A university group that studies fast-moving structures wants a robot that catches insects as a Venus flytrap does. They will show it to visitors and film it at work. It stands on a flat floor in a clear box with live bees. A bee lands at its centre, and the trap closes round it without hurting it. It stays closed with the power off, then opens again without a hand in the box. Before each trial the operator sets how lightly it fires, with the trap standing in place.

The bench supply and timer exist. They have a keyed four-pole header of 2.5 mm pitch and current-limited outputs of up to 5 V. The timer must be told when the trap has closed. The room is a dry laboratory at 18 to 28 °C. Bees must not reach anything hot.

A small instrument workshop that prints, laser-cuts and turns small parts will build five a year. Nothing can be spent on moulds or dies, and one technician assembles and sets each trap by hand. It is a premium instrument, and function comes before cost.

| Need | Target or limit |
|---|---|
| Fires for | one landing bee, 0.1 g |
| Carries at the landing point | two bees, 0.2 g |
| Closed after the landing | within 10 ms |
| Free room beside and above the landing point | 15 mm |
| Gaps in the closed trap | 4 mm at most |
| Power to stay closed | none |
| Open again after the timer's command | within 60 s |
| Size when open, without the lead | 90 mm across, 70 mm high |
| Mass | 25 g at most |
| Power drawn at the plug | 2 W at most |

**Design reasoning**

Sizes are in mm; heights are from the bench.

## One millinewton has to release a fast cage

A 0.1 g bee weighs 1 mN. That is all the trigger can count on, so the energy to close must be stored beforehand and held without a latch that rubs. The options, sized at the brief's limits:

| Choice | Taken | Rejected, and why |
|---|---|---|
| Closing | creased film, stable open and shut | Servo: 57° in 10 ms is 5,700°/s, and a small one does about 600. Latched spring flaps: 1 mJ over 1 rad, held at 29, puts 34 mN on a latch; friction of 0.2 makes that 7 mN a flap |
| Walls | three petals 50 wide | Two of 75: with the same curl they spread to 99 |
| Setting | soft spring sets a force | Nut sets a position: all three petals must then peak at the same travel |
| Reopening | shape-memory spring | Common 9 g servo: about 28 g in all |
| Sensing | magnet and Hall switch | Microswitch: needs some tenths of a newton; the sunken pistil has 0.08 N |

## Petals that make walls and roof

The posts' inner faces stand 18.8 from the axis, which leaves the bee its room. The film sits at radius 20.5, and its creases meet at height 33.8. Open, the top leans 17° outward; it swings in by 57°, to 40° inward. A tip 29 long then ends 20.5 − 29 sin 40° = 1.9 from the axis, so the tips close the roof.

The film is 0.1 PET. Bending stiffness goes with thickness cubed, so 0.2 film would need about eight times the pull and make 1 mN a far smaller share of it. The top weighs about 0.1 g. With 1 mJ it reaches some 4.5 m/s, and its 29 path takes 6 to 7 ms at that speed. The release comes first, though, and may itself take up to 10 ms for a bee that lands at 0.4 m/s, and longer for one that settles gently, so the limit may well be missed; only a test can tell. Keeping it would take a release of 3 ms at most, and with 1 mN to start it I know no sure way there.

Each petal is held along a strip 2.4 wide, which narrows to 0.9 at the vertex, so the wings can curl. The two creases are folded with the film parted along the post. A strip of the same film is then welded over this seam, so the ring round the vertex doesn't hang on glue.

## Holding three petals just short of giving way

A line from each petal's shoulders passes through a plate on the pistil. As the pistil sinks, the lines draw the shoulders in. I estimate that their joint pull peaks at 0.25 N near 2.8 of travel.

The seat spring is 0.2 wire on a mean diameter of 3.2, with 7 coils: 79,000 × 0.2⁴ / (8 × 3.2³ × 7) = 0.07 N/mm. Armed, it is 6.6 long against 10 free, and gives 0.24 N. Only the sum of the three pulls counts. Each post also slides 0.4 up or down, to bring its lines taut with the others.

A bolt in the stem sets the load roughly, from below. For the fine setting, an M2 screw in the tall upright rocks a lever with two arms of 6. One mN is 0.014 of seat, or 13° of screw; its ±0.5 covers ±35 mN. The operator turns it in until the trap fires, resets, and backs off.

The pistil and its stem slide in two PTFE bushes with short lands, 12.7 apart. A fork on a rail stops the plate from turning.

## Pulling the petals open again

The shape-memory spring turns a rotor in the hub by 36°. Three doubled cords run from it through hollow screws and over horns to the shoulders. The load peaks at 20°:

| Torque at 20° | N mm |
|---|---|
| Cords: 3 × 1.55 N × 2.1 for friction × 4.4 arm | 43 |
| Bias spring: 6.7 N × 9.3 | 62 |
| Bush and pins | 10 |
| Needed | 115 |
| Given: 11 N × 11.2 | 123 |

At that load the wire's shear is 8 × 10.3 × 3.2 / (π × 0.8³) = 164 MPa. Cold, the bias spring turns the rotor home with 3.9 N × 11.44 = 45 N mm, against 37 for the cold spring and friction. The rotor turns on a PTFE bush, and two bosses in the hub stop it.

The coil gets warm enough to harm acrylic, so the foot has a window under it. The hub's vents are 1 wide, too narrow for a bee.

## Five a year, without tooling

| Pieces | Material | Process | What it asks of the shape |
|---|---|---|---|
| Hub, frame, rotor, crosspiece, posts | PA12 | powder printing | open cavities; fits drilled or reamed |
| Clamp strips, carrier, trim lever | clear resin | resin printing | suits studs and walls under 1 |
| Foot | acrylic | laser | flat; countersinks follow |
| Petals, seam strips | PET | laser; petals creased hot | flat blanks |
| Stem | aluminium 6061-T6 | turning | one axis |
| Pistil | PA6 | turning | one axis |
| Bushes, seat washer | PTFE | turning | flange and body from one bar |
| Cord guides | brass C360 | turning from hexagon bar | flared, polished mouths |
| Seat and bias springs | spring steel | coiling | bias spring close-wound, with initial tension |

Bought are the shape-memory spring with its eyes, Hall switch, magnet, screws, pins, glass beads, sleeves and plug.

## Leads that can't tug the trigger

The heating pair is knotted behind a hole in the hub's wall. The moving end's lead lies in a loop that pays out as the rotor swings. The sensing pair is tied to an eye on the deck. All four pass through one sleeve to the plug.

## Building and servicing it

The frame gets its bush, lever and switch, and goes on the hub. Carrier and stem drop in from above, then come the crosspiece and pistil. Rotor and springs go in from below, and the foot closes the hub. The petals follow, each glued between its post and clamp strip. Lines and cords are tied outside the hub, so a petal can be changed with the hub closed. Seat spring, washer and bolt then go in through the foot, and the sleeve and plug come last.

## Check against the brief

| Target | Verdict |
|---|---|
| Fires for 0.1 g | to be tested; the screw resolves 1 mN in 13° |
| Carries 0.2 g | met: 2 mN beside the spring's 240 |
| Closed in 10 ms | probably missed, as the release alone may take 10 ms or more and the snap follows it; to be tested |
| 15 free beside and above the landing point | met by walls and roof: 18.8 to the posts, and about 17 from the sunken tip to the shut roof; the tall upright, 10.8 from the axis, ends below the tip. Missed by the trigger lines, which hang slack in the shut trap, about 13 beside the tip: their route must change, or the buyer must allow threads there |
| Gaps of 4 | to be tested: side seams and the gaps at the floor, estimated at 3, and the opening between the three tips, about 3.8 across |
| No power to stay closed | met by the film's second stable shape |
| Open within 60 s | to be tested; about 30 s expected |
| 90 across, 70 high | met: 76.5 and 61.6 |
| 25 g | met by estimate: 21 g |
| 2 W, 5 V | met by estimate: 0.85 W in the coil, about 0.2 in the leads, 0.085 in the switch |
| Bee unhurt | not shown: a petal strikes with about 1 mJ; to be tried on a dummy first, and the film's edges softened if it marks that |
| Nothing hot in reach | the coil is out of reach; the hub's outside above it must be measured, and the coil shielded if that gets hot |
| Timer told, through its header | met by estimate: 29 mT with the pistil down, where the switch needs 11 at most; the plug is a keyed XHP-4, 2.5 pitch |
| Cost | not costed |

Shut, the cage's three corners overhang the hub by about 8. A bare hub would leave holes there of twice the limit, and a bee that walks down could leave. So the hub carries a round floor under each corner, 1.2 thick and reaching 31 from the axis. It lies 1.3 below the film, or 1.7 with the post slid up, so a seam 3 wide lets out no ball over 3²/(4 × 1.7) + 1.7 = 3.0 at its foot. Beside the floors, the film and the hub's rim leave an estimated 3 at most. The three floors weigh 0.7 g.

Weak spots that stay open:

- The seam's weld is new, and the rim of the vertex hole takes a local set. One petal must be cycled before the rest are made.
- Warmth shifts the setting by an estimated 0.15 mN a kelvin and the film relaxes, so the trap is trimmed before every trial. The room's 10 K make 1.5 mN, more than a bee, so how long a setting lasts has to be found out.
- The reset has only 7% of torque in hand at its rated pull, over an estimated load. Cord pull and friction must be measured on the first trap; if they take up the 7%, it needs a stronger shape-memory spring.
- The bias spring clears the foot and the rotor's disc by 0.15, and works only with its 2.8 N of initial tension. Each one is checked for 3.9 N at 25.6.
- The pistil's nylon swells: 1% is 0.02 of its 0.03 play. It needs the dry room.
- Cutting the power doesn't disarm the trap; backing off the screw or bolt does.

To the buyer: the closing time holds up the release too. Would 20 ms from landing to closed do for you, for a bee that lands at 0.4 m/s? That is 10 until the snap starts, 7 at full speed and 3 to gather it; a bee that settles gently takes longer.

design.py (build123d, millimetres) builds the pieces and their assembly, and ends with product, the parts list, where each made piece names the folder of its shop programs. Its other words: bodies: what moves as one, the first standing still; joins: how the copies of a body hold; joints: a tree, each at 0 in the pose drawn; after: joints that move first; holds_by: the pair that keeps a setting, or hand, or load; lifted: off the floor for this move; flexible: thin and springy; stops: copies that meet at the end of a range; followers: pushed along until they touch; springs: their two ends; cables: drawn only; order: each copy with the way it comes from, and how far; show: about six seconds of the product at work; limbs: a latch, tab or flap that bends as part of its piece; yearly: how many are made in a year; spec: the ratings, loads, sizes and flows of such a product; drives: what moves each axis; tools: tool points with their payload. Part 1 of 2:

FILE: design.py
import functools
import math

from build123d import *


# Robotic flytrap, drawn open and not yet armed. Each of three creased PET petals is stable both open and shut. A soft
# spring draws the pistil down, and three lines draw the petals' shoulders in until they are just short of giving way.
# A bee on the pistil adds the rest: each petal gives up about 1 mJ and shuts in under 10 ms. The sunken pistil trips a
# Hall switch; the bench timer then heats a shape-memory spring in the hub, whose cords pull the petals open again.

# ---- Foot and hub. Shut, the cage's three corners overhang the hub's wall, and a floor on the hub closes each from below.
FOOT_D, FOOT_T = 55, 3
HUB_D, HUB_H = 39, 7
DECK = FOOT_T + HUB_H
STATIONS = (0, 120, 240)  # turn of each petal about the pistil; the first stands at +y
HUB_WALL, DECK_T = 1.2, 1.4
CEILING = DECK - DECK_T
JOURNAL_D, JOURNAL_BORE, SPIGOT = 6.8, 5.2, 1.5  # carries the rotor, centres the foot and admits a PH0 driver
BOSS_R, BOSS_D, FOOT_PILOT = 16.3, 4.6, 5.8  # for the foot screws
LUG_W, LUG_IN, LUG_TOP, LUG_BEVEL = 5, 13.9, 17, 1.8
FLOOR_AT, FLOOR_FROM, FLOOR_R, FLOOR_TOP = 22, 30, 9, 9  # the corners' floors: radius and first angle of their centres; the film clears them by 0.9 to 1.7
CLIP_AT, CLIP_R = 15, 17  # eye on the deck to which the sensor's leads are tied
LEAD_AT, LEAD_Z, LEAD_HOLE = 3, 7, 1.4  # the heating leads are knotted behind this hole
PRINT_PLAY, GLUE_GAP, LEAD_IN, PRESS = 0.2, 0.05, 0.3, 0.04

# ---- ST2.2 thread-forming screws (ISO 7049, ISO 7050); each engages two diameters or more, and the long one's tip shows beyond the tall upright
SCREW_D, SCREW_PILOT, SCREW_CLEAR, SCREW_SINK = 2.2, 1.75, 2.4, 4.5
SHORT_SCREW, LONG_SCREW = 6.5, 8
SUNK_HEAD_D, SUNK_BY = 4.3, 0.1
PIN_D, PIN_L = 1, 4  # ISO 2338 1 x 4

# ---- Petal: a pentagon of PET film with a V crease. Angles in the flat run about the crease's vertex, from straight down.
FILM = 0.1
PETAL_W, PETAL_LOW, PETAL_TIP = 50, 23.5, 29  # width; bottom edge and tip from the vertex
CREASE_AT = 120
CREASE_SET = 33  # each crease is set so much further than it sits when open, to 76 degrees, which makes the tips meet
WING_SET_R = 125  # the wings are set to this inward curl, so that shut their seams gape 3 at the bottom and less above
PETAL_R, VERTEX_Z = 20.5, 33.8  # the film's inner face on the post; height of the vertex
CURL_FROM, CURL = 35, 30  # open, each wing curls outward by CURL between CURL_FROM and the crease
FLAT_FROM = 150  # the top is dished from the crease to here
VERTEX_HOLE = 1.2  # keeps the film from cracking where the creases meet; its rim takes a local set
# Two creases that meet are folded with the film parted along the post. A strip of the same film is then welded over this seam by
# ultrasound, lapping 3.7 thicknesses a side at the nose and 11 below, so that the ring round the vertex hangs on no glue
SEAM = 0.15
STUD_DROPS, STUD_HOLE = (6, 15), 1  # the strip's two studs pass the film so far under the vertex
NOTCH_W, NOTCH_H, NOTCH_R = 6, 6.3, 1.5  # clears the post's pad
WING_SHUT, TOP_SHUT = 16, 57  # how far wings and top swing in from open to shut

# ---- Post and clamp strip, glued to their petal
POST_W, POST_T = 2.4, 1.7
POST_IN = PETAL_R - POST_T
POST_SCREW_Z, PAD_TOP, TENON_H = 13, 16.4, 2
POST_SET = 0.4  # each post slides up or down so far, until its petal's lines come taut with the others'
KEY_W, KEY_H, KEY_FROM = 1.4, 0.8, 15  # with the tenon, keeps the post upright while it slides
NOSE_W, NOSE_L = 0.9, 3  # post and strip taper to hold the film at the very vertex
NOSE_Z = VERTEX_Z - 0.5
STRIP_T, STRIP_FROM, STUD_D, STUD_L = 0.7, 16.8, 0.8, 1.6  # the studs carry the horn's load into the post
HORN, HORN_T, EYE_D, EYE_ROUND = 3.7, 1, 1, 0.4  # holds the reset cords off the vertex

# ---- Frame and crosspiece; x runs along the bar
FRAME_TURN = 35
BAR_FROM, BAR_W, BAR_H = -11.5, 4.4, 3.5
BAR_TOP = DECK + BAR_H
TALL_X, TALL_W, TALL_SCREW_Z = 13, 4.4, 26.3
TALL_IN = TALL_X - TALL_W / 2
SHORT_X, SHORT_L, SHORT_W, SHORT_TOP, BLEND = -8, 2.8, 3.4, 20.5, 1
PILOT_D, PILOT_H, PEG_D, PEG_H = 7, 0.6, 1.8, 1.2  # a pilot under the turret and a peg under the short upright locate the frame
PEG_SLOT = 2.8  # the peg's slot in the deck runs along the bar, so that the peg only clocks the frame
FRAME_PILOT = 5.7
TURRET_D, TURRET_TOP_D, TURRET_TOP, TURRET_BORE = 7.4, 5.6, 14.8, 5.4  # houses the spring and holds the stem's bush
RAIL_W, RAIL_H, RAIL_FROM = 1, 1.5, 19  # keeps the carrier from turning
CROSS_Z, CROSS_W, CROSS_T, CROSS_ROOT_T, LUG_T = 25.9, 3.4, 1.4, 2.2, 1.8
TAIL_TO, TAIL_W, TAIL_T = -8, 1.4, 0.8
CROSS_HOLE, DOWEL_Z, DOWEL_BOSS = 2.3, 21.3, 3  # screw and dowel, drilled in a jig, hold the crosspiece level within 1.1 degrees
BUSH_BOSS, BUSH_BOSS_H = 5, 1.6

# ---- Pistil, stem and carrier
TRAVEL = 5.2  # the pistil sinks so far
PISTIL_D, PISTIL_TOP, PISTIL_ROUND = 2, 37.3, 0.6
PLATE_AF, PLATE_T, PLATE_Z = 11, 0.7, 24.4
PLATE_TOP = PLATE_Z + PLATE_T
LIFT = CROSS_Z - PLATE_TOP
PISTIL_L = PISTIL_TOP - PLATE_TOP
STEM_D, STEM_BORE, STEM_FROM, STEM_THREAD = 2.5, 1.7, 11.2, 3.2  # a tube, tapped M1.6 at its foot
STEM_L = PLATE_TOP - STEM_FROM
ROOT_D, ROOT_L = STEM_BORE - GLUE_GAP, 2.5  # the pistil's root in the stem
FORK_W, FINGER_W = 3.2, 1.8

# ---- Flanged PTFE bushes: bore, seat, length in the seat, flange diameter, and length of the land that bears. The pistil's
# two close to 0.03 of play when pressed in; their short lands bear a tilt of 2 degrees, and they slide without sticking.
FLANGE_T, RELIEF, BUSH_EDGE = 0.4, 0.25, 0.15
GUIDE_BUSH = (PISTIL_D + 0.05, 3.4, BUSH_BOSS_H, 4.2, 0.8)
STEM_BUSH = (STEM_D + 0.05, 3.9, 1.2, 4.7, 0.8)
ROTOR_BUSH = (JOURNAL_D + 0.3, 8.5, 4.9, 10.3, None)
COLLAR_D, COLLAR_Z = 3.9, TURRET_TOP + FLANGE_T + TRAVEL

# ---- Preload. The petals' joint pull on the pistil rises to a broad peak, 0.25 N at 2.8 of travel, and is gone at 3.8.
# The seat spring (0.07 N/mm) loads them to just under that peak, at 3 of travel; the pistil floats there, on no stop.
# Only the sum of the three pulls counts, and past the peak the spring takes all three petals over, even one that
# comes 0.5 late. The bolt sets the load roughly, from below; petals are accepted with peaks of 0.22 to 0.32 N.
PRELOAD, BOLT_SET, BOLT_MAX = 3, 5.6, 6.4  # armed, the pistil has sunk and the bolt has climbed so far; its range
BOLT_D, BOLT_PITCH, BOLT_L, BOLT_HEAD, BOLT_Z = 1.6, 0.35, 12, (3.2, 1.3), 2.3  # ISO 7045; with the pistil sunk its head is 1.4 off the bench
WASHER_D, WASHER_T, WASHER_NECK, WASHER_L = 4, 0.5, 2.9, 1.1  # centres the spring on the bolt's head
SEAT_WIRE, SEAT_D, SEAT_COILS, SEAT_FREE, SEAT_Z = 0.2, 3.4, 7, 10, 12
SEAT_L = SEAT_Z - BOLT_Z - WASHER_T
# The trap is armed where it stands: a set screw in the tall upright, reached between two petals, rocks a lever on which
# the spring's fixed end bears. It gives 35 mN each way, and 1 mN is 0.014 or 13 degrees. Screw in until the trap fires,
# reset, and back off: by 10 degrees for a bee's bare weight of 1 mN, by up to 60 for a bee that lands at 0.4 m/s, which
# starts the snap within 10 ms. The pistil always settles from above, so the guides' drag is part of the setting.
# Warmth moves the parts by 0.15 mN a kelvin; the film itself relaxes, so the trap is trimmed anew before each trial.
TRIM_D, TRIM_PITCH, TRIM_L, TRIM_Z, TRIM = 2, 0.4, 5, 17.8, 0.5  # ISO 4026, and its travel each way
TRIM_PILOT = 1.7
PIVOT_X, PIVOT_Z, LEVER_W, LEVER_H, LEG_X, LEG_T = 6, 11.8, 1.8, 2.4, 9.4, 1.2
RING_D, RING_BORE, RING_T, RING_RECESS = 4.8, 3, 1, 0.3  # the lever's seat for the spring

# ---- Sensor: the south pole of the carrier's magnet slides past a Hall switch. That sees 29 mT with the pistil right down and
# under 4.5 mT from 1 higher up, and switches between 4.5 and 11 mT. It puts no force on the trigger.
MAGNET_D, MAGNET_L, MAGNET_GAP, MAGNET_BOSS = 1, 3, 0.7, 2.3
MAGNET_Y, MAGNET_Z = -SHORT_W / 2 - MAGNET_GAP, PLATE_TOP
HALL_SIZE, HALL_SPAN, HALL_PITCH = (1.9, 1, 3), 2.8, 1.9  # SOT-23W
HALL_Z = MAGNET_Z - TRAVEL - 0.9

# ---- Net: one aramid line a petal, from shoulder to shoulder through two holes in the carrier's plate
LINE_D, LINE_HOLE, LINE_X, LINE_Y = 0.1, 0.6, 1.3, 4.6
LINE_AT, LINE_REACH, KNOT_HOLE = 126, 25, 0.8  # where a line and a reset cord pass the film, in the petal's flat
BEAD_D, BEAD_BORE, BEAD_L = 1.5, 0.6, 1  # both are tied round its wall, so nothing can pull through
ARMED, PASSED = 0.19, 0.28  # share of the petals' swing when armed, where the tops still lean outward, and where they snap

# ---- Reset drive in the hub: the shape-memory spring turns a rotor, whose three doubled cords pull the shoulders outward.
# Of the cords' 2.5 stroke, 0.2 is slack and 1.7 pops the petals back, stretch included; 0.6 is spare.
# The load peaks at 20 degrees: 3 petals x 1.55 N x 2.1 (friction 0.3 round 140 degrees) x 4.4 arm = 43 N mm, with 62 for
# the bias spring and 10 for bush and pins. That is 10.3 N on the spring's arm of 11.2, or 164 MPa of shear; 11 N give 123.
# Cold, the bias spring brings the rotor home with 45 N mm against the spring's 32 and 5 of friction.
ROTOR_SWING, ROTOR_D, ROTOR_TOP = 36, 10.3, 8.3
DISC_D, DISC_T, DISC_TOP, TIE_R, TIE_AT = 15, 0.8, 8.1, 6.2, 116  # the cords leave it at TIE_R
CRANK_R, CRANK_D, SPRING_Z, EYE_GAP = 15.3, 4, 5.1, 0.1  # the shape-memory spring hangs on two steel pins at this radius
BIAS_R, BIAS_ANCHOR_R, BIAS_Z = 15.8, 16.6, 5.15  # the bias spring hangs on two more, midway between the foot and the rotor's disc
PULL_AT, PULL_ANCHOR, BIAS_AT, BIAS_ANCHOR = 34, 140, 289, 199  # angles of each spring's crank and fixed pin
SPOKE_ROOT, SPOKE_END = (3, -1.5), ((3.3, -0.9), (0, -0.9), (0, -1.9), (2.8, -3))  # edges at the axis; corners back from the pin and toward the spring
HOOK_D, HOOK_L, HOOK_HEAD = 1.6, 3, (2.8, 1)  # ISO 8746 grooved pin
SMA_WIRE, SMA_D, SMA_COILS, SMA_EYE, SMA_EYE_T, SMA_END = 0.8, 4, 10, 3.4, 0.4, 3.3  # strained 2.5% cold and 0.7% hot
# The bias spring is close-wound with an initial tension, and pulls with 3.9 to 8.4 N; its loops bear 1050 MPa at most.
BIAS_WIRE, BIAS_D, BIAS_COILS, BIAS_TENSION = 0.55, 4, 30, 2.8
LOOP_D = 4 * BIAS_WIRE  # inside; the loops are smaller than the coil, so that the pins' heads keep them
HOOK_REACH = HOOK_D / 2 + BIAS_WIRE
LOOP_L = HOOK_REACH + CRANK_D / 2 + PRINT_PLAY
BIAS_FREE = (BIAS_COILS + 1) * BIAS_WIRE + 2 * LOOP_L
HEADS_Z = SPRING_Z - SMA_EYE_T / 2 - EYE_GAP
PULL_FROM, BIAS_FROM = (2 * z - HEADS_Z for z in (SPRING_Z, BIAS_Z))  # each spring lies midway between its pins' heads and their bosses
STOP_D = 2.4  # ends the swing at the bias crank; the first foot screw's boss is the stop at rest
STOP_AT = BIAS_AT + ROTOR_SWING + 2 * math.degrees(math.asin((CRANK_D + STOP_D) / 4 / BIAS_R))
REST_AT = PULL_AT - math.degrees(math.acos((CRANK_R ** 2 + BOSS_R ** 2 - (CRANK_D + BOSS_D) ** 2 / 4) / (2 * CRANK_R * BOSS_R)))
BOSSES = (REST_AT, 162, 255)  # they stand clear of the springs, and let the foot fit one way only
WINDOW, WINDOW_Y = (21, 9, 2), 11.2  # in the foot, under the hot coil, which has 0.8 of air or more all round
VENTS, VENT_W, VENT_H = (58, 68, 78), 1, 3.5  # in the rear wall
# Each cord leaves the hub through a polished hollow screw, which takes up 0.9 each way with the hub closed.
CORD_D, CORD_Z, CORD_OUT_AT = 0.2, 7.9, 103
GUIDE_D, GUIDE_PITCH, GUIDE_L, GUIDE_BORE, GUIDE_AF, GUIDE_HEAD, GUIDE_OUT = 2.5, 0.45, 4.5, 0.8, 3.2, 1.2, 1
GUIDE_MOUTHS, GUIDE_NECK, GUIDE_BOSS = (1.5, 2.2), (1.85, 1), 4.3

# ---- Lead
SLEEVE_OD, SLEEVE_ID = 3.5, 2.7
SLEEVE_PATH = ((33.5, 3, 9.3), (53.5, 3, 7.3), (73, 3, 3.9))
PLUG_AT, PLUG_SIZE, PLUG_BODY, PLUG_PITCH = (102, 8), (7.5, 12.3, 5.7), (10.7, 4.1), 2.5  # JST XHP-4
POWER_D, SIGNAL_D = 0.5, 0.25  # solderable enamelled copper litz wire
TAIL_D, SPLICE_X, SPLICE_D, SPLICE_L = 1.3, 90, 1.9, 7  # each wire is soldered to a crimped AWG 22 tail, under glue-lined heat-shrink

UP = (Align.CENTER, Align.CENTER, Align.MIN)
DOWN = (Align.CENTER, Align.CENTER, Align.MAX)


def polar(r, angle, z=0):
    return Vector(r * math.cos(math.radians(angle)), r * math.sin(math.radians(angle)), z)


def moved(place, point):
    return (place * Pos(point)).position


# ---- The open petal's shape. Its own axes: origin at the vertex, both creases in the XY plane, +z toward the pistil.
CREASE_L = PETAL_W / 2 / math.sin(math.radians(CREASE_AT))
CORNER_AT = math.degrees(math.atan2(PETAL_W / 2, PETAL_LOW))


def flat(angle, reach):
    return polar(reach, angle - 90)


def edge_reach(angle):
    """From the vertex to the petal's outline."""
    corners = [Vector(0, -PETAL_LOW), Vector(PETAL_W / 2, -PETAL_LOW), flat(CREASE_AT, CREASE_L), Vector(0, PETAL_TIP)]
    k = (angle > CORNER_AT) + (angle > CREASE_AT)
    side = corners[k + 1] - corners[k]
    return corners[k].cross(side).Z / flat(angle, 1).cross(side).Z


def cone(start, span, curl):
    """A ray of film (x along it, z its normal), span degrees on from start, over which the film has curled by curl."""
    return Rot(0, 0, start - 90) * (Location((0, 0, 0), (curl, 0, span), math.hypot(curl, span)) if span else Location())


def slope(ray):
    return math.degrees(math.atan2(ray.x_axis.direction.Z, ray.x_axis.direction.Y))


def dish_that_fits():
    """The curl of the top that brings its edge onto the wing's crease, as the film doesn't stretch."""
    low, high = 0, 90
    while high - low > 1e-9:
        dish = (low + high) / 2
        too_flat = cone(FLAT_FROM, CREASE_AT - FLAT_FROM, dish).x_axis.direction.X > WING_EDGE.x_axis.direction.X
        low, high = (dish, high) if too_flat else (low, dish)
    return dish


WING_EDGE = cone(CURL_FROM, CREASE_AT - CURL_FROM, -CURL)
DISH = dish_that_fits()
WING_TILT = Rot(-slope(WING_EDGE), 0, 0)
TOP_TILT = Rot(-slope(cone(FLAT_FROM, CREASE_AT - FLAT_FROM, DISH)), 0, 0)


def wing_ray(angle):
    return WING_TILT * cone(CURL_FROM, angle - CURL_FROM, -CURL * (angle - CURL_FROM) / (CREASE_AT - CURL_FROM))


def top_ray(angle):
    return TOP_TILT * cone(FLAT_FROM, angle - FLAT_FROM, DISH * (FLAT_FROM - angle) / (FLAT_FROM - CREASE_AT))


CREASE_FOLD = wing_ray(CREASE_AT).z_axis.direction.get_angle(top_ray(CREASE_AT).z_axis.direction)
VERTEX = Vector(0, PETAL_R + FILM / 2, VERTEX_Z)
PETAL_PLACE = Location(VERTEX, (90, 0, 0)) * WING_TILT.inverse()


def film_section(ray, angle):
    """The film's section along a ray; at the crease it is mitred."""
    thick = FILM
    if angle == CREASE_AT:
        ray, thick = wing_ray(angle) * Rot(CREASE_FOLD / 2, 0, 0), FILM / math.cos(math.radians(CREASE_FOLD / 2))
    ends = (VERTEX_HOLE / 2, edge_reach(angle))
    return Face(Wire.make_polygon([moved(ray, (ends[i], 0, z * thick / 2)) for i, z in ((0, -1), (1, -1), (1, 1), (0, 1))]))


@functools.cache
def make_petal():
    with BuildPart() as petal:
        # The flat part beside the post
        with BuildSketch(Plane(WING_TILT)):
            Polygon((0, 0), (0, -PETAL_LOW), flat(CURL_FROM, edge_reach(CURL_FROM)), align=None)
            Circle(VERTEX_HOLE / 2, mode=Mode.SUBTRACT)
            with Locations(*[(0, -drop) for drop in STUD_DROPS]):
                Circle(STUD_HOLE / 2, mode=Mode.SUBTRACT)
            with Locations((0, -PETAL_LOW)):
                RectangleRounded(NOTCH_W, 2 * NOTCH_H, NOTCH_R, mode=Mode.SUBTRACT)
            Rectangle(SEAM, PETAL_LOW, align=(Align.CENTER, Align.MAX), mode=Mode.SUBTRACT)
        extrude(amount=FILM / 2, both=True)
        # The wing's curl up to the crease, and the top's dish beyond it
        for ray, first, last, steps in ((wing_ray, CURL_FROM, CORNER_AT, 3), (wing_ray, CORNER_AT, CREASE_AT, 12), (top_ray, CREASE_AT, FLAT_FROM, 6)):
            angles = [*(first + (last - first) * k / steps for k in range(steps)), last]
            loft([film_section(ray(a), a) for a in angles])
        # The flat middle of the top
        with BuildSketch(Plane(TOP_TILT)):
            Polygon((0, 0), flat(FLAT_FROM, edge_reach(FLAT_FROM)), (0, PETAL_TIP), align=None)
            Circle(VERTEX_HOLE / 2, mode=Mode.SUBTRACT)
        extrude(amount=FILM / 2, both=True)
        with Locations(top_ray(LINE_AT) * Pos(LINE_REACH, 0)):
            Cylinder(KNOT_HOLE / 2, 1, mode=Mode.SUBTRACT)
        mirror(about=Plane.YZ)
    return petal.part


def led_in_hole(d, depth=None):
    CounterSinkHole(d / 2, d / 2 + LEAD_IN, depth, counter_sink_angle=90)


def from_below(point):
    return Location(point, (180, 0, 0))


FRAME = Rot(0, 0, FRAME_TURN)
WINDOW_PLACE = Rot(0, 0, (PULL_AT + PULL_ANCHOR) / 2 - 90) * Pos(0, WINDOW_Y)


def make_foot():
    with BuildPart() as foot:
        with BuildSketch():
            Circle(FOOT_D / 2)
            Circle((JOURNAL_D + PRINT_PLAY) / 2, mode=Mode.SUBTRACT)
            with Locations(WINDOW_PLACE):
                RectangleRounded(*WINDOW, mode=Mode.SUBTRACT)
        extrude(amount=FOOT_T)
        with Locations(*[from_below(polar(BOSS_R, angle)) for angle in BOSSES]):
            CounterSinkHole(SCREW_CLEAR / 2, SCREW_SINK / 2, counter_sink_angle=90)
    return foot.part


CORD_OUT = polar(HUB_D / 2, CORD_OUT_AT, CORD_Z)
CORD_WAY = (CORD_OUT - polar(TIE_R, TIE_AT + ROTOR_SWING / 2, CORD_Z)).normalized()
GUIDE_SEATS = [Rot(0, 0, turn) * Plane(CORD_OUT, x_dir=Vector(0, 0, 1).cross(CORD_WAY), z_dir=CORD_WAY).location for turn in STATIONS]
ANCHORS = [polar(CRANK_R, PULL_ANCHOR, PULL_FROM), polar(BIAS_ANCHOR_R, BIAS_ANCHOR, BIAS_FROM)]
CRANKS = [polar(CRANK_R, PULL_AT, PULL_FROM), polar(BIAS_R, BIAS_AT, BIAS_FROM)]
HOOK_DEPTH = CEILING - BIAS_FROM


def make_hub():
    """Drawn at its height in the product, open toward the foot."""
    with BuildPart() as hub:
        with Locations((0, 0, FOOT_T)):
            Cylinder(HUB_D / 2, HUB_H, align=UP)
            Cylinder(HUB_D / 2 - HUB_WALL, HUB_H - DECK_T, align=UP, mode=Mode.SUBTRACT)
        # Bosses on the wall: for the foot screws, and shorter ones for the springs' fixed pins and the stop
        for bottom, bosses in ((FOOT_T, [(BOSS_R, angle, BOSS_D) for angle in BOSSES]),
                               (PULL_FROM, [(CRANK_R, PULL_ANCHOR, CRANK_D)]),
                               (BIAS_FROM, [(BIAS_ANCHOR_R, BIAS_ANCHOR, CRANK_D), (BIAS_R, STOP_AT, STOP_D)])):
            with BuildSketch(Plane.XY.offset(bottom)):
                for r, angle, d in bosses:
                    with Locations(Rot(0, 0, angle)):
                        SlotCenterPoint((HUB_D / 2, 0), (r, 0), d)
                Circle(HUB_D / 2 - HUB_WALL / 2, mode=Mode.INTERSECT)
            extrude(amount=CEILING - bottom)
        with Locations(*[from_below(polar(BOSS_R, angle, FOOT_T)) for angle in BOSSES]):
            Hole(SCREW_PILOT / 2, FOOT_PILOT)
            Cone(SCREW_PILOT / 2, SCREW_PILOT / 2 + LEAD_IN, LEAD_IN, align=DOWN, mode=Mode.SUBTRACT)
        with Locations(*ANCHORS):
            Cylinder(HOOK_D / 2, HOOK_DEPTH, align=UP, mode=Mode.SUBTRACT)
        # Floors under the shut cage's corners
        with BuildSketch(Plane.XY.offset(FLOOR_TOP)):
            with PolarLocations(FLOOR_AT, len(STATIONS), FLOOR_FROM):
                Circle(FLOOR_R)
            Circle((HUB_D - HUB_WALL) / 2, mode=Mode.SUBTRACT)
        extrude(amount=-HUB_WALL)
        # Journal
        with Locations((0, 0, CEILING)):
            Cylinder(JOURNAL_D / 2, CEILING - FOOT_T + SPIGOT, align=DOWN)
        chamfer(hub.edges().sort_by(Axis.Z)[0], LEAD_IN)
        Cylinder(JOURNAL_BORE / 2, DECK, align=UP, mode=Mode.SUBTRACT)
        for turn in STATIONS:
            # Lug for a post, with the groove for its key, and the notch in the rim for its tenon
            with BuildSketch(Plane(Rot(0, 0, turn) * Plane.YZ.location)) as lug:
                Polygon((LUG_IN, DECK), (POST_IN, DECK), (POST_IN, LUG_TOP), (LUG_IN + LUG_BEVEL, LUG_TOP), (LUG_IN, LUG_TOP - LUG_BEVEL), align=None)
                fillet(lug.vertices().group_by(Axis.Y)[1], BLEND)
            extrude(amount=LUG_W / 2, both=True)
            with Locations(Rot(0, 0, turn)):
                with Locations((0, POST_IN, KEY_FROM - POST_SET)):
                    Box(KEY_W + PRINT_PLAY, 2 * (KEY_H + PRINT_PLAY), LUG_TOP, align=UP, mode=Mode.SUBTRACT)
                with Locations((0, POST_IN + POST_T / 2, DECK)):
                    Box(POST_W + PRINT_PLAY, POST_T, 2 * (TENON_H + POST_SET), mode=Mode.SUBTRACT)
                with Locations(Location((0, POST_IN, POST_SCREW_Z), (-90, 0, 0))):
                    led_in_hole(SCREW_PILOT, POST_IN - LUG_IN + 1)
        # Bosses for the cord guides; their holes are sintered at the core size, and tapped
        with Locations(*GUIDE_SEATS):
            with Locations((0, 0, -HUB_WALL / 2)):
                Box(GUIDE_BOSS, GUIDE_BOSS - PRINT_PLAY, GUIDE_L - GUIDE_OUT - HUB_WALL / 2, align=DOWN)
            with Locations((0, 0, GUIDE_OUT)):
                Cylinder((GUIDE_D - GUIDE_PITCH) / 2, GUIDE_L, align=DOWN, mode=Mode.SUBTRACT)
        # Holes for the frame's pilot and screw, and the slot for its peg
        with Locations(FRAME):
            with Locations((0, 0, DECK)):
                Hole((PILOT_D + PRINT_PLAY) / 2, PILOT_H + PRINT_PLAY / 2)
            with Locations(from_below((TALL_X, 0, CEILING))):
                CounterSinkHole(SCREW_CLEAR / 2, SCREW_SINK / 2, DECK_T, counter_sink_angle=90)
        with BuildSketch(Plane(FRAME * Pos(SHORT_X, 0, DECK))):
            SlotOverall(PEG_SLOT, PEG_D + PRINT_PLAY)
        extrude(amount=-DECK_T, mode=Mode.SUBTRACT)
        # Vents, the eye for the sensor's leads, and the hole for the heating leads
        for angle in VENTS:
            with BuildSketch(Plane(polar(HUB_D / 2, angle, (FOOT_T + CEILING) / 2), x_dir=(0, 0, 1), z_dir=polar(1, angle))):
                SlotOverall(VENT_H, VENT_W)
            extrude(amount=2 * HUB_WALL, both=True, mode=Mode.SUBTRACT)
        with BuildSketch(Plane(polar(CLIP_R, CLIP_AT, DECK), x_dir=polar(1, CLIP_AT + 90), z_dir=polar(1, CLIP_AT))):
            with Locations((0, 0.6)):
                RectangleRounded(3.4, 3, 1)
                Circle(LEAD_HOLE / 2 - 0.1, mode=Mode.SUBTRACT)
        extrude(amount=0.8, both=True)
        with Locations(Plane(polar(HUB_D / 2, LEAD_AT, LEAD_Z), z_dir=polar(1, LEAD_AT)).location):
            led_in_hole(LEAD_HOLE, 2 * HUB_WALL)
    return hub.part


def make_rotor():
    """Drawn at its height and rest angle in the product."""
    with BuildPart() as rotor:
        with Locations((0, 0, ROTOR_TOP)):
            Cylinder(ROTOR_D / 2, ROTOR_BUSH[2], align=DOWN)
        with BuildSketch(Plane.XY.offset(DISC_TOP)):
            Circle(DISC_D / 2)
            with PolarLocations(TIE_R, len(STATIONS), TIE_AT):
                Circle(EYE_D / 2, mode=Mode.SUBTRACT)
        extrude(amount=-DISC_T)
        # Each spoke is set back from its spring
        for r, angle, bottom, side in ((CRANK_R, PULL_AT, PULL_FROM, 1), (BIAS_R, BIAS_AT, BIAS_FROM, -1)):
            corners = [(0, SPOKE_ROOT[0]), *[(r - back, y) for back, y in SPOKE_END], (0, SPOKE_ROOT[1])]
            with BuildSketch(Plane.XY.offset(DISC_TOP)):
                with Locations(Rot(0, 0, angle)):
                    Polygon(*[(x, side * y) for x, y in corners[::-side]], align=None)
                    with Locations((r, 0)):
                        Circle(CRANK_D / 2)
            extrude(amount=bottom - DISC_TOP)
        with Locations(*CRANKS):
            Hole(HOOK_D / 2)
        Hole(ROTOR_BUSH[1] / 2)
    return rotor.part


def flanged_bush(bore, seat, length, flange, land):
    """The flange's shoulder lies on z = 0 and the body points down; it is relieved below its land."""
    mouth = bore + RELIEF * bool(land)
    with BuildPart() as bush:
        Cylinder(flange / 2, FLANGE_T, align=UP)
        Cylinder((seat + PRESS) / 2, length, align=DOWN)
        chamfer(bush.edges().sort_by(Axis.Z)[0], BUSH_EDGE)
        with Locations(from_below((0, 0, -length))):
            Hole(bore / 2)
            if land:
                Hole(mouth / 2, length + FLANGE_T - land)
            else:
                CounterSinkHole(bore / 2, bore / 2 + BUSH_EDGE, counter_sink_angle=90)
    return bush.part


def make_guide_bush():
    return flanged_bush(*GUIDE_BUSH)


def make_stem_bush():
    return flanged_bush(*STEM_BUSH)


def make_rotor_bush():
    return flanged_bush(*ROTOR_BUSH)


def make_seat_washer():
    with BuildPart() as washer:
        Cylinder(WASHER_NECK / 2, WASHER_L, align=UP)
        chamfer(washer.edges().sort_by(Axis.Z)[-1], BUSH_EDGE)
        Cylinder(WASHER_D / 2, WASHER_T, align=UP)
        Hole(STEM_BORE / 2)
    return washer.part


def make_cord_guide():
    """A hollow M2.5 screw with both mouths flared; its head stands on z = 0."""
    neck_d, neck_l = GUIDE_NECK
    with BuildPart() as guide:
        Cylinder(GUIDE_D / 2, GUIDE_L, align=DOWN)
        chamfer(guide.edges().sort_by(Axis.Z)[0], LEAD_IN)
        with BuildSketch():
            Circle(GUIDE_D)
            Circle(neck_d / 2, mode=Mode.SUBTRACT)
        extrude(amount=-neck_l, mode=Mode.SUBTRACT)
        with BuildSketch():
            RegularPolygon(GUIDE_AF / 2, 6, major_radius=False)
        extrude(amount=GUIDE_HEAD)
        for end, mouth in zip((from_below((0, 0, -GUIDE_L)), Pos(0, 0, GUIDE_HEAD)), GUIDE_MOUTHS):
            with Locations(end):
                CounterSinkHole(GUIDE_BORE / 2, mouth / 2, counter_sink_angle=90)
    return guide.part


POST_SEAT = Location((0, PETAL_R, POST_SCREW_Z), (-90, 0, 0))
STRIP_FACE = PETAL_R + 2 * FILM
SEAM_PLACE = Location((0, STRIP_FACE, 0), (90, 0, 0))
STUDS = [Location((0, STRIP_FACE, VERTEX_Z - drop), (-90, 0, 0)) for drop in STUD_DROPS]


def tapered(bottom):
    """The face of a post or strip, from bottom to its nose."""
    half = [(POST_W / 2, bottom), (POST_W / 2, NOSE_Z - NOSE_L), (NOSE_W / 2, NOSE_Z)]
    return [*half, *[(-x, z) for x, z in reversed(half)]]


def make_post():
    """Drawn at the first station."""
    with BuildPart() as post:
        with BuildSketch(Plane.XZ.offset(-POST_IN)) as face:
            with Locations((0, PAD_TOP)):
                Rectangle(LUG_W, PAD_TOP - DECK - POST_SET, align=(Align.CENTER, Align.MAX))
            fillet(face.vertices().group_by(Axis.Y)[-1], 0.8)
            Polygon(*tapered(DECK - TENON_H), align=None)
            with Locations((0, POST_SCREW_Z)):
                SlotCenterToCenter(2 * POST_SET, SCREW_CLEAR, rotation=90, mode=Mode.SUBTRACT)
        extrude(amount=-POST_T)
        chamfer(post.edges().group_by(Axis.Z)[0].sort_by(Axis.Y)[-1], PETAL_R - HUB_D / 2 - PRINT_PLAY)
        with Locations((0, POST_IN, KEY_FROM)):
            Box(KEY_W, 2 * KEY_H, LUG_TOP - KEY_FROM, align=UP)
        with Locations(*STUDS):
            Hole(STUD_D / 2 + GLUE_GAP)
    return post.part


def make_seam_strip():
    """Lying flat, y up the post. It is no wider than the clamp strip, and so doesn't stiffen the wings."""
    with BuildPart() as strip:
        with BuildSketch():
            Polygon(*tapered(STRIP_FROM), align=None)
            with Locations(*[(0, VERTEX_Z - drop) for drop in STUD_DROPS]):
                Circle(STUD_HOLE / 2, mode=Mode.SUBTRACT)
        extrude(amount=FILM)
    return strip.part


HORN_EYE = Vector(0, PETAL_R + HORN, VERTEX_Z)


def make_clamp_strip():
    """Drawn at the first station."""
    back, root = STRIP_FACE + STRIP_T, NOSE_Z - NOSE_L
    with BuildPart() as strip:
        with BuildSketch(Plane.XZ.offset(-STRIP_FACE)):
            Polygon(*tapered(STRIP_FROM), align=None)
        extrude(amount=-STRIP_T)
        with Locations(*STUDS):
            Cylinder(STUD_D / 2, STUD_L, align=DOWN)
        # The horn rises from under the taper to the eye, which is rounded at both mouths
        with BuildSketch(Plane.YZ):
            Polygon((back, root - 2.5), (HORN_EYE.Y - 1.2, VERTEX_Z - HORN_T), (HORN_EYE.Y, VERTEX_Z - HORN_T), (HORN_EYE.Y, VERTEX_Z), (HORN_EYE.Y - 1.8, VERTEX_Z), (back, root), align=None)
        extrude(amount=POST_W / 2, both=True)
        with Locations(HORN_EYE):
            Cylinder(POST_W / 2, HORN_T, align=DOWN)
            Hole(EYE_D / 2)
        fillet([edge for edge in strip.edges().filter_by(GeomType.CIRCLE) if math.isclose(edge.radius, EYE_D / 2)], EYE_ROUND)
    return strip.part


def across(x, y, z):
    """Points a hole or pin's z across the bar, to the crosspiece's side."""
    return Location((x, y, z), (-90, 0, 0))


def make_frame():
    """Drawn at its height in the product, x along the bar."""
    far, room_top = TALL_IN + TALL_W, TURRET_TOP - STEM_BUSH[2]
    with BuildPart() as frame:
        with BuildSketch(Plane.XZ) as side:
            with BuildLine():
                Polyline((TALL_IN, TALL_SCREW_Z), (TALL_IN, BAR_TOP), (BAR_FROM, BAR_TOP), (BAR_FROM, DECK), (far, DECK), (far, TALL_SCREW_Z))
                RadiusArc((far, TALL_SCREW_Z), (TALL_IN, TALL_SCREW_Z), -TALL_W / 2)
            make_face()
            fillet(side.vertices().group_by(Axis.Y)[1], BLEND)
        extrude(amount=BAR_W / 2, both=True)
        with Locations((TALL_IN, 0, RAIL_FROM)):
            Box(RAIL_H, RAIL_W, CROSS_Z - PRINT_PLAY - RAIL_FROM, align=(Align.MAX, Align.CENTER, Align.MIN))
        # Short upright, blended into the bar, with a rebate for the Hall switch
        with BuildSketch(Plane.XZ) as short:
            with Locations((SHORT_X, DECK)):
                Rectangle(SHORT_L, SHORT_TOP - DECK, align=(Align.CENTER, Align.MIN))
                Rectangle(SHORT_L + 2.2 * BLEND, BAR_H, align=(Align.CENTER, Align.MIN))
            fillet(short.vertices().group_by(Axis.Y)[1].sort_by(Axis.X)[1:3], BLEND)
        extrude(amount=SHORT_W / 2, both=True)
        with Locations((SHORT_X, -SHORT_W / 2, HALL_Z - HALL_SIZE[2] / 2 - LEAD_IN)):
            Box(2 * SHORT_L, 2 * HALL_SIZE[1], 2 * HALL_SIZE[2], align=UP, mode=Mode.SUBTRACT)
        with Locations((SHORT_X, 0, DECK)):
            Cylinder(PEG_D / 2, PEG_H, align=DOWN)
        chamfer(frame.edges().sort_by(Axis.Z)[0], LEAD_IN)
        # Turret, bored for the spring and the stem's bush, and the slot for the trim lever
        with Locations((0, 0, DECK)):
            Cylinder(PILOT_D / 2, PILOT_H, align=DOWN)
            Cylinder(TURRET_D / 2, BAR_H, align=UP)
        with Locations((0, 0, BAR_TOP)):
            Cone(TURRET_D / 2, TURRET_TOP_D / 2, TURRET_TOP - BAR_TOP, align=UP)
        with Locations((0, 0, room_top)):
            Cylinder(TURRET_BORE / 2, room_top, align=DOWN, mode=Mode.SUBTRACT)
            Box(TALL_IN, LEVER_W + 2 * PRINT_PLAY, room_top, align=(Align.MIN, Align.CENTER, Align.MAX), mode=Mode.SUBTRACT)
        with Locations((TALL_IN, 0, room_top)):
            Box(BLEND, LEVER_W + 2 * PRINT_PLAY, BLEND, align=(Align.MAX, Align.CENTER, Align.MIN), mode=Mode.SUBTRACT)
        Hole(STEM_BUSH[1] / 2)
        # Holes for the two screws, the trim screw, the lever's pivot and the crosspiece's dowel
        with Locations(from_below((TALL_X, 0, DECK))):
            led_in_hole(SCREW_PILOT, FRAME_PILOT)
        with Locations(across(TALL_X, BAR_W / 2, TALL_SCREW_Z)):
            led_in_hole(SCREW_PILOT)
        with Locations(Location((TALL_X, 0, TRIM_Z), (0, 90, 0))):
            Cylinder(TRIM_PILOT / 2, TALL_W, mode=Mode.SUBTRACT)
        with Locations(across(PIVOT_X, 0, PIVOT_Z), across(TALL_X, 0, DOWEL_Z)):
            Hole((PIN_D + GLUE_GAP) / 2)
    return frame.part


def make_trim_lever():
    """Drawn at its height in the product, x along the bar."""
    low, high, ring_low = PIVOT_Z - LEVER_H / 2, PIVOT_Z + LEVER_H / 2, SEAT_Z - RING_RECESS
    with BuildPart() as lever:
        with BuildSketch(Plane.XZ):
            Polygon((RING_BORE / 2, ring_low), (RING_D / 2, ring_low), (PIVOT_X - LEVER_H, low), (LEG_X, low), (LEG_X, TRIM_Z + 0.3 * TRIM_D), (LEG_X - LEG_T, TRIM_Z + 0.3 * TRIM_D),
                    (LEG_X - LEVER_W, high), (PIVOT_X - LEVER_H / 2, high), (RING_D / 2, ring_low + RING_T), (RING_BORE / 2, ring_low + RING_T), align=None)
            with Locations((PIVOT_X, PIVOT_Z)):
                Circle(PIN_D / 2 + GLUE_GAP, mode=Mode.SUBTRACT)
        extrude(amount=LEVER_W / 2, both=True)
        with Locations((0, 0, ring_low)):
            Cylinder(RING_D / 2, RING_T, align=UP)
        with Locations(from_below((0, 0, ring_low))):
            CounterBoreHole(RING_BORE / 2, (SEAT_D + PRINT_PLAY) / 2, RING_RECESS)
    return lever.part


def make_crosspiece():
    """Drawn at its height in the product, x along the bar. Its lug lies against the tall upright."""
    root = TALL_IN - PRINT_PLAY
    with BuildPart() as crosspiece:
        with BuildSketch(Plane.XZ):
            Polygon((0, CROSS_Z), (root, CROSS_Z), (root, CROSS_Z + CROSS_ROOT_T), (BUSH_BOSS / 2, CROSS_Z + CROSS_T), (0, CROSS_Z + CROSS_T), align=None)
        extrude(amount=CROSS_W / 2, both=True)
        with BuildSketch(Plane.XY.offset(CROSS_Z + CROSS_T)):
            SlotCenterPoint((0, 0), (TAIL_TO + TAIL_W / 2, 0), TAIL_W)
        extrude(amount=-TAIL_T)
        with BuildSketch(Plane.XY.offset(CROSS_Z)):
            Polygon((root - 2.4, 0), (root, 0), (root, BAR_W / 2), (TALL_X, BAR_W / 2), (TALL_X, BAR_W / 2 + LUG_T), (root + 0.6, BAR_W / 2 + LUG_T), (root - 2.4, CROSS_W / 2), align=None)
        extrude(amount=CROSS_ROOT_T)
        with BuildSketch(Plane.XZ.offset(-BAR_W / 2)):
            with Locations((TALL_X, TALL_SCREW_Z)):
                Circle(TALL_W / 2)
                SlotCenterPoint((0, (DOWEL_Z - TALL_SCREW_Z) / 2), (0, 0), DOWEL_BOSS)
        extrude(amount=-LUG_T)
        for z, d in ((TALL_SCREW_Z, CROSS_HOLE), (DOWEL_Z, PIN_D + GLUE_GAP)):
            with Locations(across(TALL_X, BAR_W / 2, z)):
                Hole(d / 2)
        with Locations((0, 0, CROSS_Z)):
            Cylinder(BUSH_BOSS / 2, BUSH_BOSS_H, align=UP)
            Hole(GUIDE_BUSH[1] / 2)
    return crosspiece.part


def make_carrier():
    """Drawn at its height in the product, x along the bar."""
    boss_l = MAGNET_L - 1
    with BuildPart() as carrier:
        with BuildSketch(Plane.XY.offset(PLATE_Z)):
            RegularPolygon(PLATE_AF / 2, 6, major_radius=False, rotation=-FRAME_TURN)
            # Fork round the rail, and finger for the magnet
            Rectangle(TALL_IN - 0.5, FORK_W, align=(Align.MIN, Align.CENTER))
            with Locations((TALL_IN, 0)):
                Rectangle(2 * (RAIL_H + 0.5), RAIL_W + 2 * PRINT_PLAY, mode=Mode.SUBTRACT)
            with Locations((0, MAGNET_Y - boss_l / 2)):
                Rectangle(-SHORT_X, FINGER_W, align=(Align.MAX, Align.CENTER))
            with PolarLocations(LINE_Y, len(STATIONS), 90 - FRAME_TURN), Locations((0, LINE_X), (0, -LINE_X)):
                Circle(LINE_HOLE / 2, mode=Mode.SUBTRACT)
        extrude(amount=PLATE_T)
        with Locations(Location((SHORT_X, MAGNET_Y, MAGNET_Z), (90, 0, 0))):
            Cylinder(MAGNET_BOSS / 2, boss_l, align=UP)
            Cylinder(MAGNET_D / 2 + GLUE_GAP, MAGNET_L, align=UP, mode=Mode.SUBTRACT)
        with Locations((0, 0, COLLAR_Z)):
            Cylinder(COLLAR_D / 2, PLATE_Z - COLLAR_Z, align=UP)
        with Locations((0, 0, PLATE_TOP)):
            led_in_hole(STEM_D + 2 * GLUE_GAP)
    return carrier.part


def make_stem():
    """Its tapped end at z = 0."""
    with BuildPart() as stem:
        Cylinder(STEM_D / 2, STEM_L, align=UP)
        chamfer(stem.edges().filter_by(GeomType.CIRCLE), BUSH_EDGE)
        with Locations((0, 0, STEM_L)):
            CounterBoreHole(BOLT_D / 2, STEM_BORE / 2, STEM_L - STEM_THREAD)
    return stem.part


def make_pistil():
    """Its shoulder at z = 0."""
    with BuildPart() as pistil:
        Cylinder(PISTIL_D / 2, PISTIL_L, align=UP)
        fillet(pistil.edges().sort_by(Axis.Z)[-1], PISTIL_ROUND)
        Cylinder(ROOT_D / 2, ROOT_L, align=DOWN)
        chamfer(pistil.edges().sort_by(Axis.Z)[0], LEAD_IN)
    return pistil.part


PULL_ENDS, BIAS_PINS = ([Vector(pin.X, pin.Y, z) for pin in pins] for *pins, z in zip(ANCHORS, CRANKS, (SPRING_Z, BIAS_Z)))
PULL_WAY, BIAS_WAY = ((b - a).normalized() for a, b in (PULL_ENDS, BIAS_PINS))
BIAS_ENDS = BIAS_PINS[0] - BIAS_WAY * HOOK_REACH, BIAS_PINS[1] + BIAS_WAY * HOOK_REACH
SMA_L, BIAS_L = ((b - a).length for a, b in (PULL_ENDS, BIAS_ENDS))


def between(ends):
    """Lays a piece's z from one end toward the other, its y upright."""
    way = ends[1] - ends[0]
    return Plane(ends[0], x_dir=Vector(0, 0, 1).cross(way), z_dir=way).location


def make_seat_spring():
    with BuildPart() as spring:
        Cylinder(SEAT_D / 2, SEAT_L, align=UP)
        Hole(SEAT_D / 2 - SEAT_WIRE)
    return spring.part


def make_bias_spring():
    loop_r = LOOP_D / 2 + BIAS_WIRE
    with BuildPart() as spring:
        with Locations((0, 0, LOOP_L)):
            Cylinder(BIAS_D / 2, BIAS_L - 2 * LOOP_L, align=UP)
        Hole(BIAS_D / 2 - BIAS_WIRE)
        # The hooks
        for end in (Location(), Location((0, 0, BIAS_L), (180, 0, 0))):
            with BuildSketch(Plane(end * Plane.XZ.location)):
                with Locations((0, loop_r)):
                    Circle(loop_r)
                Polygon((LOOP_D / 2, loop_r), (loop_r, loop_r), (BIAS_D / 2 - 0.05, LOOP_L + BIAS_WIRE), (BIAS_D / 2 - BIAS_WIRE - 0.05, LOOP_L + BIAS_WIRE), align=None)
                with Locations((0, loop_r)):
                    Circle(LOOP_D / 2, mode=Mode.SUBTRACT)
            extrude(amount=BIAS_WIRE / 2, both=True)
    return spring.part


# ---- Bought parts
def make_sma_eye():
    """A crimped ring terminal, its barrel toward +z."""
    with BuildPart() as eye:
        Cylinder(SMA_EYE / 2, SMA_EYE_T, rotation=(90, 0, 0))
        with Locations((0, 0, SMA_END - 0.6 * SMA_WIRE)):
            Box(2 * SMA_WIRE, SMA_EYE_T, SMA_END / 2, align=DOWN)
            Cylinder(SMA_WIRE, SMA_END - CRANK_D / 2 - 0.6 * SMA_WIRE - EYE_GAP, align=DOWN)
        Cylinder(HOOK_D / 2 + 0.1, SMA_EYE, rotation=(90, 0, 0), mode=Mode.SUBTRACT)
    return eye.part


def make_sma_spring():
    """Cold and stretched, along z from its fixed eye."""
    coil_r, coil_l = (SMA_D - SMA_WIRE) / 2, SMA_L - 2 * SMA_END
    eye = make_sma_eye()
    with BuildPart() as spring:
        with BuildLine() as turns:
            Helix(coil_l / SMA_COILS, coil_l, coil_r, center=(0, 0, SMA_END))
        with BuildSketch(Plane(turns.line @ 0, z_dir=turns.line % 0)):
            Circle(SMA_WIRE / 2)
        sweep(is_frenet=True)
        with Locations((coil_r / 2, 0, SMA_END), (coil_r / 2, 0, SMA_L - SMA_END)):
            Box(coil_r + 1.2 * SMA_WIRE, 1.2 * SMA_WIRE, 1.2 * SMA_WIRE)
        add(eye)
    return spring.part


def screw_shank(length):
    Cylinder(SCREW_D / 2, length - 0.8 * SCREW_D, align=DOWN)
    with Locations((0, 0, -length)):
        Cone(0.2, SCREW_D / 2, 0.8 * SCREW_D, align=UP)


def cross_recess(top):
    with Locations((0, 0, top)):
        for size in ((1.9, 0.5), (0.5, 1.9)):
            Box(*size, 0.9, align=DOWN, mode=Mode.SUBTRACT)


def make_pan_screw(length):
    with BuildPart() as screw:
        Cylinder(2.1, 1.8, align=UP)
        fillet(screw.edges().sort_by(Axis.Z)[-1], 0.9)
        screw_shank(length)
        cross_recess(1.8)
    return screw.part


def make_sunk_screw(length):
    with BuildPart() as screw:
        Cone(SCREW_D / 2, SUNK_HEAD_D / 2, (SUNK_HEAD_D - SCREW_D) / 2, align=DOWN)
        screw_shank(length)
        cross_recess(0)
    return screw.part


def make_preload_bolt():
    head_d, head_h = BOLT_HEAD
    with BuildPart() as bolt:
        Cylinder(head_d / 2, head_h, align=UP)
        fillet(bolt.edges().sort_by(Axis.Z)[-1], 0.6)
        Cylinder(BOLT_D / 2, BOLT_L, align=DOWN)
        chamfer(bolt.edges().sort_by(Axis.Z)[0], 0.2)
        cross_recess(head_h)
    return bolt.part


def make_trim_screw():
    with BuildPart() as screw:
        Cylinder(TRIM_D / 2, TRIM_L, align=DOWN)
        chamfer(screw.edges().sort_by(Axis.Z)[0], 0.25)
        with BuildSketch():
            RegularPolygon(0.45, 6, major_radius=False)
        extrude(amount=-1.5, mode=Mode.SUBTRACT)
    return screw.part


def make_spring_pin():
    head_d, head_h = HOOK_HEAD
    with BuildPart() as pin:
        Cylinder(head_d / 2, head_h, align=UP)
        fillet(pin.edges().sort_by(Axis.Z)[-1], 0.9 * head_h)
        Cylinder(HOOK_D / 2, HOOK_L, align=DOWN)
        chamfer(pin.edges().sort_by(Axis.Z)[0], 0.2)
    return pin.part


def make_splice():
    """Shrunk onto a fine wire at x = 0, and onto the plug's tail beyond."""
    with BuildPart() as splice:
        with BuildSketch():
            Polygon((0, POWER_D / 2), (1, POWER_D / 2), (2.5, TAIL_D / 2), (SPLICE_L, TAIL_D / 2), (SPLICE_L, SPLICE_D / 2), (2.5, SPLICE_D / 2), (0, POWER_D), align=None)
        revolve(axis=Axis.X)
    return splice.part


def make_magnet():
    with BuildPart() as magnet:
        Cylinder(MAGNET_D / 2, MAGNET_L, align=UP)
        chamfer(magnet.edges().filter_by(GeomType.CIRCLE), 0.15)
    return magnet.part


HALL_LEGS = ((1, -HALL_PITCH / 2), (-1, 0), (1, HALL_PITCH / 2))  # side and height of supply, return and the unused leg


def make_hall_switch():
    """Its back on y = 0, its face toward -y."""
    on_back = (Align.CENTER, Align.MAX, Align.CENTER)
    with BuildPart() as switch:
        Box(*HALL_SIZE, align=on_back)
        with Locations(*[(side * HALL_SPAN / 4, 0, z) for side, z in HALL_LEGS]):
            Box(HALL_SPAN / 2, 0.2, 0.4, align=on_back)
    return switch.part


def make_pin():
    with BuildPart() as pin:
        Cylinder(PIN_D / 2, PIN_L, align=UP)
        chamfer(pin.edges().filter_by(GeomType.CIRCLE), 0.1)
    return pin.part


def make_bead():
    with BuildPart() as bead:
        Cylinder(BEAD_D / 2, BEAD_L, align=UP)
        fillet(bead.edges().filter_by(GeomType.CIRCLE), 0.3)
        Hole(BEAD_BORE / 2)
    return bead.part


def make_sleeve():
    with BuildPart() as sleeve:
        with BuildLine() as path:
            ThreePointArc(*SLEEVE_PATH)
        with BuildSketch(Plane(path.line @ 0, z_dir=path.line % 0)):
            Circle(SLEEVE_OD / 2)
            Circle(SLEEVE_ID / 2, mode=Mode.SUBTRACT)
        sweep()
    return sleeve.part


def make_plug():
    """The wires enter at x = 0; the two ribs on top are its keys."""
    long, wide, high = PLUG_SIZE
    lying = (Align.MIN, Align.CENTER, Align.MIN)
    with BuildPart() as plug:
        Box(long, *PLUG_BODY, align=lying)
        Box(1, wide, high, align=lying)
        with GridLocations(1, 3 * PLUG_PITCH, 1, 2):
            Box(long - 1, 0.8, high - 0.9, align=lying)
        with BuildSketch(Plane.YZ.offset(long)):
            with Locations((0, PLUG_BODY[1] / 2)), GridLocations(PLUG_PITCH, 1, 4, 1):
                Rectangle(1, 1)
        extrude(amount=-long / 2, mode=Mode.SUBTRACT)
    return plug.part


HALL_AT = Vector(SHORT_X, HALL_SIZE[1] - SHORT_W / 2, HALL_Z)
HANDS = {"right": 1, "left": -1}
POLES = {pole: Vector(SPLICE_X, PLUG_AT[1] + (pole - 2.5) * PLUG_PITCH, SPLICE_D / 2) for pole in (1, 2, 3, 4)}


def knot_place(side):
    """On the outer face of the first petal's right or left shoulder, z pointing outward."""
    ray = PETAL_PLACE * top_ray(LINE_AT)
    at, out = moved(ray, (LINE_REACH, 0, -FILM / 2 - 0.02)), -ray.z_axis.direction
    return Plane((side * at.X, at.Y, at.Z), z_dir=(side * out.X, out.Y, out.Z)).location

if __name__ == "__main__":
    petal, post, seam_strip, clamp_strip, bead, cord_guide = make_petal(), make_post(), make_seam_strip(), make_clamp_strip(), make_bead(), make_cord_guide()
    screw, foot_screw, pin, spring_pin, splice = make_pan_screw(SHORT_SCREW), make_sunk_screw(LONG_SCREW), make_pin(), make_spring_pin(), make_splice()
    assembly = Compound(children=[
        Location() * make_foot(),  # Foot-1
        Location() * make_hub(),  # Hub-1
        *[from_below(polar(BOSS_R, angle, SUNK_BY)) * foot_screw for angle in BOSSES],  # Foot screw
        Location() * make_rotor(),  # Rotor-1
        from_below((0, 0, FOOT_T + FLANGE_T)) * make_rotor_bush(),  # Rotor bush-1
        between(PULL_ENDS) * make_sma_spring(),  # SMA spring-1
        between(PULL_ENDS[::-1]) * make_sma_eye(),  # SMA eye-1
        between(BIAS_ENDS) * make_bias_spring(),  # Bias spring-1
        *[from_below((at.X, at.Y, HEADS_Z)) * spring_pin for at in ANCHORS + CRANKS],  # Spring pin
        *[seat * Pos(0, 0, GUIDE_OUT) * cord_guide for seat in GUIDE_SEATS],  # Cord guide
        *[Rot(0, 0, turn) * post for turn in STATIONS],  # Post
        *[Rot(0, 0, turn) * POST_SEAT * screw for turn in STATIONS],  # Screw
        *[Rot(0, 0, turn) * PETAL_PLACE * petal for turn in STATIONS],  # Petal
        *[Rot(0, 0, turn) * SEAM_PLACE * seam_strip for turn in STATIONS],  # Seam strip
        *[Rot(0, 0, turn) * clamp_strip for turn in STATIONS],  # Clamp strip
        *[Rot(0, 0, turn) * knot_place(side) * bead for turn in STATIONS for side in HANDS.values()],  # Bead
        FRAME * make_frame(),  # Frame-1
        FRAME * from_below((TALL_X, 0, CEILING + SUNK_BY)) * make_sunk_screw(SHORT_SCREW),  # Frame screw-1
        Pos(0, 0, TURRET_TOP) * make_stem_bush(),  # Stem bush-1
        FRAME * make_trim_lever(),  # Trim lever-1
        FRAME * across(PIVOT_X, -PIN_L / 2, PIVOT_Z) * pin,  # Cross pin-1
        FRAME * Location((LEG_X + TRIM_L, 0, TRIM_Z), (0, 90, 0)) * make_trim_screw(),  # Trim screw-1
        FRAME * Pos(HALL_AT) * make_hall_switch(),  # Hall switch-1
        FRAME * make_crosspiece(),  # Crosspiece-1
        Pos(0, 0, CROSS_Z + BUSH_BOSS_H) * make_guide_bush(),  # Guide bush-1
        FRAME * across(TALL_X, BAR_W / 2 + LUG_T - PIN_L, DOWEL_Z) * pin,  # Cross pin-2
        FRAME * across(TALL_X, BAR_W / 2 + LUG_T, TALL_SCREW_Z) * make_pan_screw(LONG_SCREW),  # Crosspiece screw-1
        FRAME * make_carrier(),  # Carrier-1
        FRAME * Location((SHORT_X, MAGNET_Y, MAGNET_Z), (90, 0, 0)) * make_magnet(),  # Magnet-1
        Pos(0, 0, STEM_FROM) * make_stem(),  # Stem-1
        Pos(0, 0, PLATE_TOP) * make_pistil(),  # Pistil-1
        Pos(0, 0, BOLT_Z + WASHER_T) * make_seat_spring(),  # Seat spring-1
        Pos(0, 0, BOLT_Z) * make_seat_washer(),  # Seat washer-1
        from_below((0, 0, BOLT_Z)) * make_preload_bolt(),  # Preload bolt-1
        Location() * make_sleeve(),  # Sleeve-1
        *[Pos(at) * splice for at in POLES.values()],  # Splice
        Pos(*PLUG_AT, 0) * make_plug(),  # Plug-1
    ])

PETALS = dict(enumerate(STATIONS, 1))
KNOTS = dict(enumerate(((n, side) for n in PETALS for side in HANDS.values()), 1))


def panels():
    """Name, box, root, axis and swing of each panel of the first petal."""
    far, root = PETAL_W, POST_W / 2 + 0.8
    split = min(range(CURL_FROM, CREASE_AT), key=lambda angle: abs(wing_ray(angle).x_axis.direction.Y))
    before = [(PETAL_PLACE * wing_ray(angle)).x_axis.direction for angle in (CREASE_AT, split)]
    after = before[0].rotate(Axis.X, TOP_SHUT), before[1].rotate(Axis.Z, -WING_SHUT)
    # A shoulder turns so that one of its edges goes with the top and the other with the wing.
    was, gets = (Plane((0, 0, 0), x_dir=a + b, z_dir=a.cross(b)) for a, b in (before, after))
    pairs = [(was.x_dir, gets.x_dir), (was.y_dir, gets.y_dir), (was.z_dir, gets.z_dir)]
    axis = sum((a.cross(b) for a, b in pairs), Vector()).normalized()
    swing = round(math.degrees(math.acos((sum(a.dot(b) for a, b in pairs) - 1) / 2)))
    yield "top", [[-far, 0, 0], [far, far, far]], VERTEX, Vector(1, 0, 0), TOP_SHUT
    for hand, side in HANDS.items():
        x0, x1 = sorted((side * root, side * far))
        yield f"{hand} wing", [[x0, -far, -far], [x1, 0, far]], VERTEX + (side * root, 0, -PETAL_LOW / 2), Vector(0, 0, -side), WING_SHUT
        yield f"{hand} shoulder", [[x0, 0, -far], [x1, far, 0]], VERTEX, Vector(axis.X, side * axis.Y, side * axis.Z), swing


LIMBS = [{"name": f"petal {n} {name}", "of": f"Petal-{n}", "box": box, "at": at.rotate(Axis.Z, turn), "axis": axis.rotate(Axis.Z, turn), "range": [0, swing],
          "with": [f"Bead-{k}" for k in KNOTS if KNOTS[k][0] == n and name == "top"]}
         for n, turn in PETALS.items() for name, box, at, axis, swing in panels()]


def petals_at(share):
    """All three petals, from 0 (open) to 1 (shut)."""
    return {limb["name"]: share * limb["range"][1] for limb in LIMBS}


# ---- Lines, cords and leads
def cable(d, finish, ease, *corners):
    """Straight runs from corner to corner, each (body, point), rounded over ease at every turn."""
    points = [Vector(point) for _, point in corners]
    runs = [b - a for a, b in zip(points, points[1:])]
    through = [[corners[0][0], points[0], runs[0].normalized()]]
    for (body, _), point, into, out in zip(corners[1:], points[1:], runs, runs[1:]):
        reach = min(ease, 0.45 * into.length, 0.45 * out.length)
        through += [[body, point - into.normalized() * reach, into.normalized()], [body, point + out.normalized() * reach, out.normalized()]]
    return {"d": d, "finish": finish, "through": [*through, [corners[-1][0], points[-1], runs[-1].normalized()]]}


def at_petal(n, corners):
    return [(body, point.rotate(Axis.Z, PETALS[n])) for body, point in corners]


def trigger_line(n):
    """Tied round both beads. Its bight passes under the carrier's plate, slides there until both halves pull alike, and is then glued.
    It is taut while the trap is open, and slack when it is shut."""
    right, left = ([*[("base", moved(knot_place(side), (0, 0, z))) for z in (BEAD_L, -0.5)],
                    *[("pistil", Vector(side * LINE_X, LINE_Y, z)) for z in (PLATE_TOP + 0.2, PLATE_Z - 0.15)]] for side in HANDS.values())
    return cable(LINE_D, "clear", 0.3, *at_petal(n, right + left[::-1]))


def reset_cord(k):
    """One half of a doubled, waxed aramid thread, which neither swells nor creeps. Its bight passes down through the rotor's disc, and is
    hitched round the rim and glued. It runs through the cord guide and the horn, and is tied round the bead; shut, the petal leaves it 0.2 of slack."""
    n, side = KNOTS[k]
    apart = Vector(side * CORD_D / 2, 0, 0)
    corners = [("rotor", polar(TIE_R, TIE_AT, DISC_TOP - DISC_T)), ("rotor", polar(TIE_R, TIE_AT, DISC_TOP + CORD_D)),
               *[("base", CORD_OUT + CORD_WAY * (GUIDE_OUT + reach)) for reach in (-GUIDE_L, GUIDE_HEAD + CORD_D)],
               ("base", HORN_EYE - (0, 0, HORN_T + 0.3)), ("base", HORN_EYE + (0, 0, 0.5))]
    ends = [("base", moved(knot_place(side), (0, 0, z))) for z in (BEAD_L + 0.4, -0.3)]
    return cable(CORD_D, "clear", 0.7, *at_petal(n, [*[(body, point + apart) for body, point in corners], *ends]))
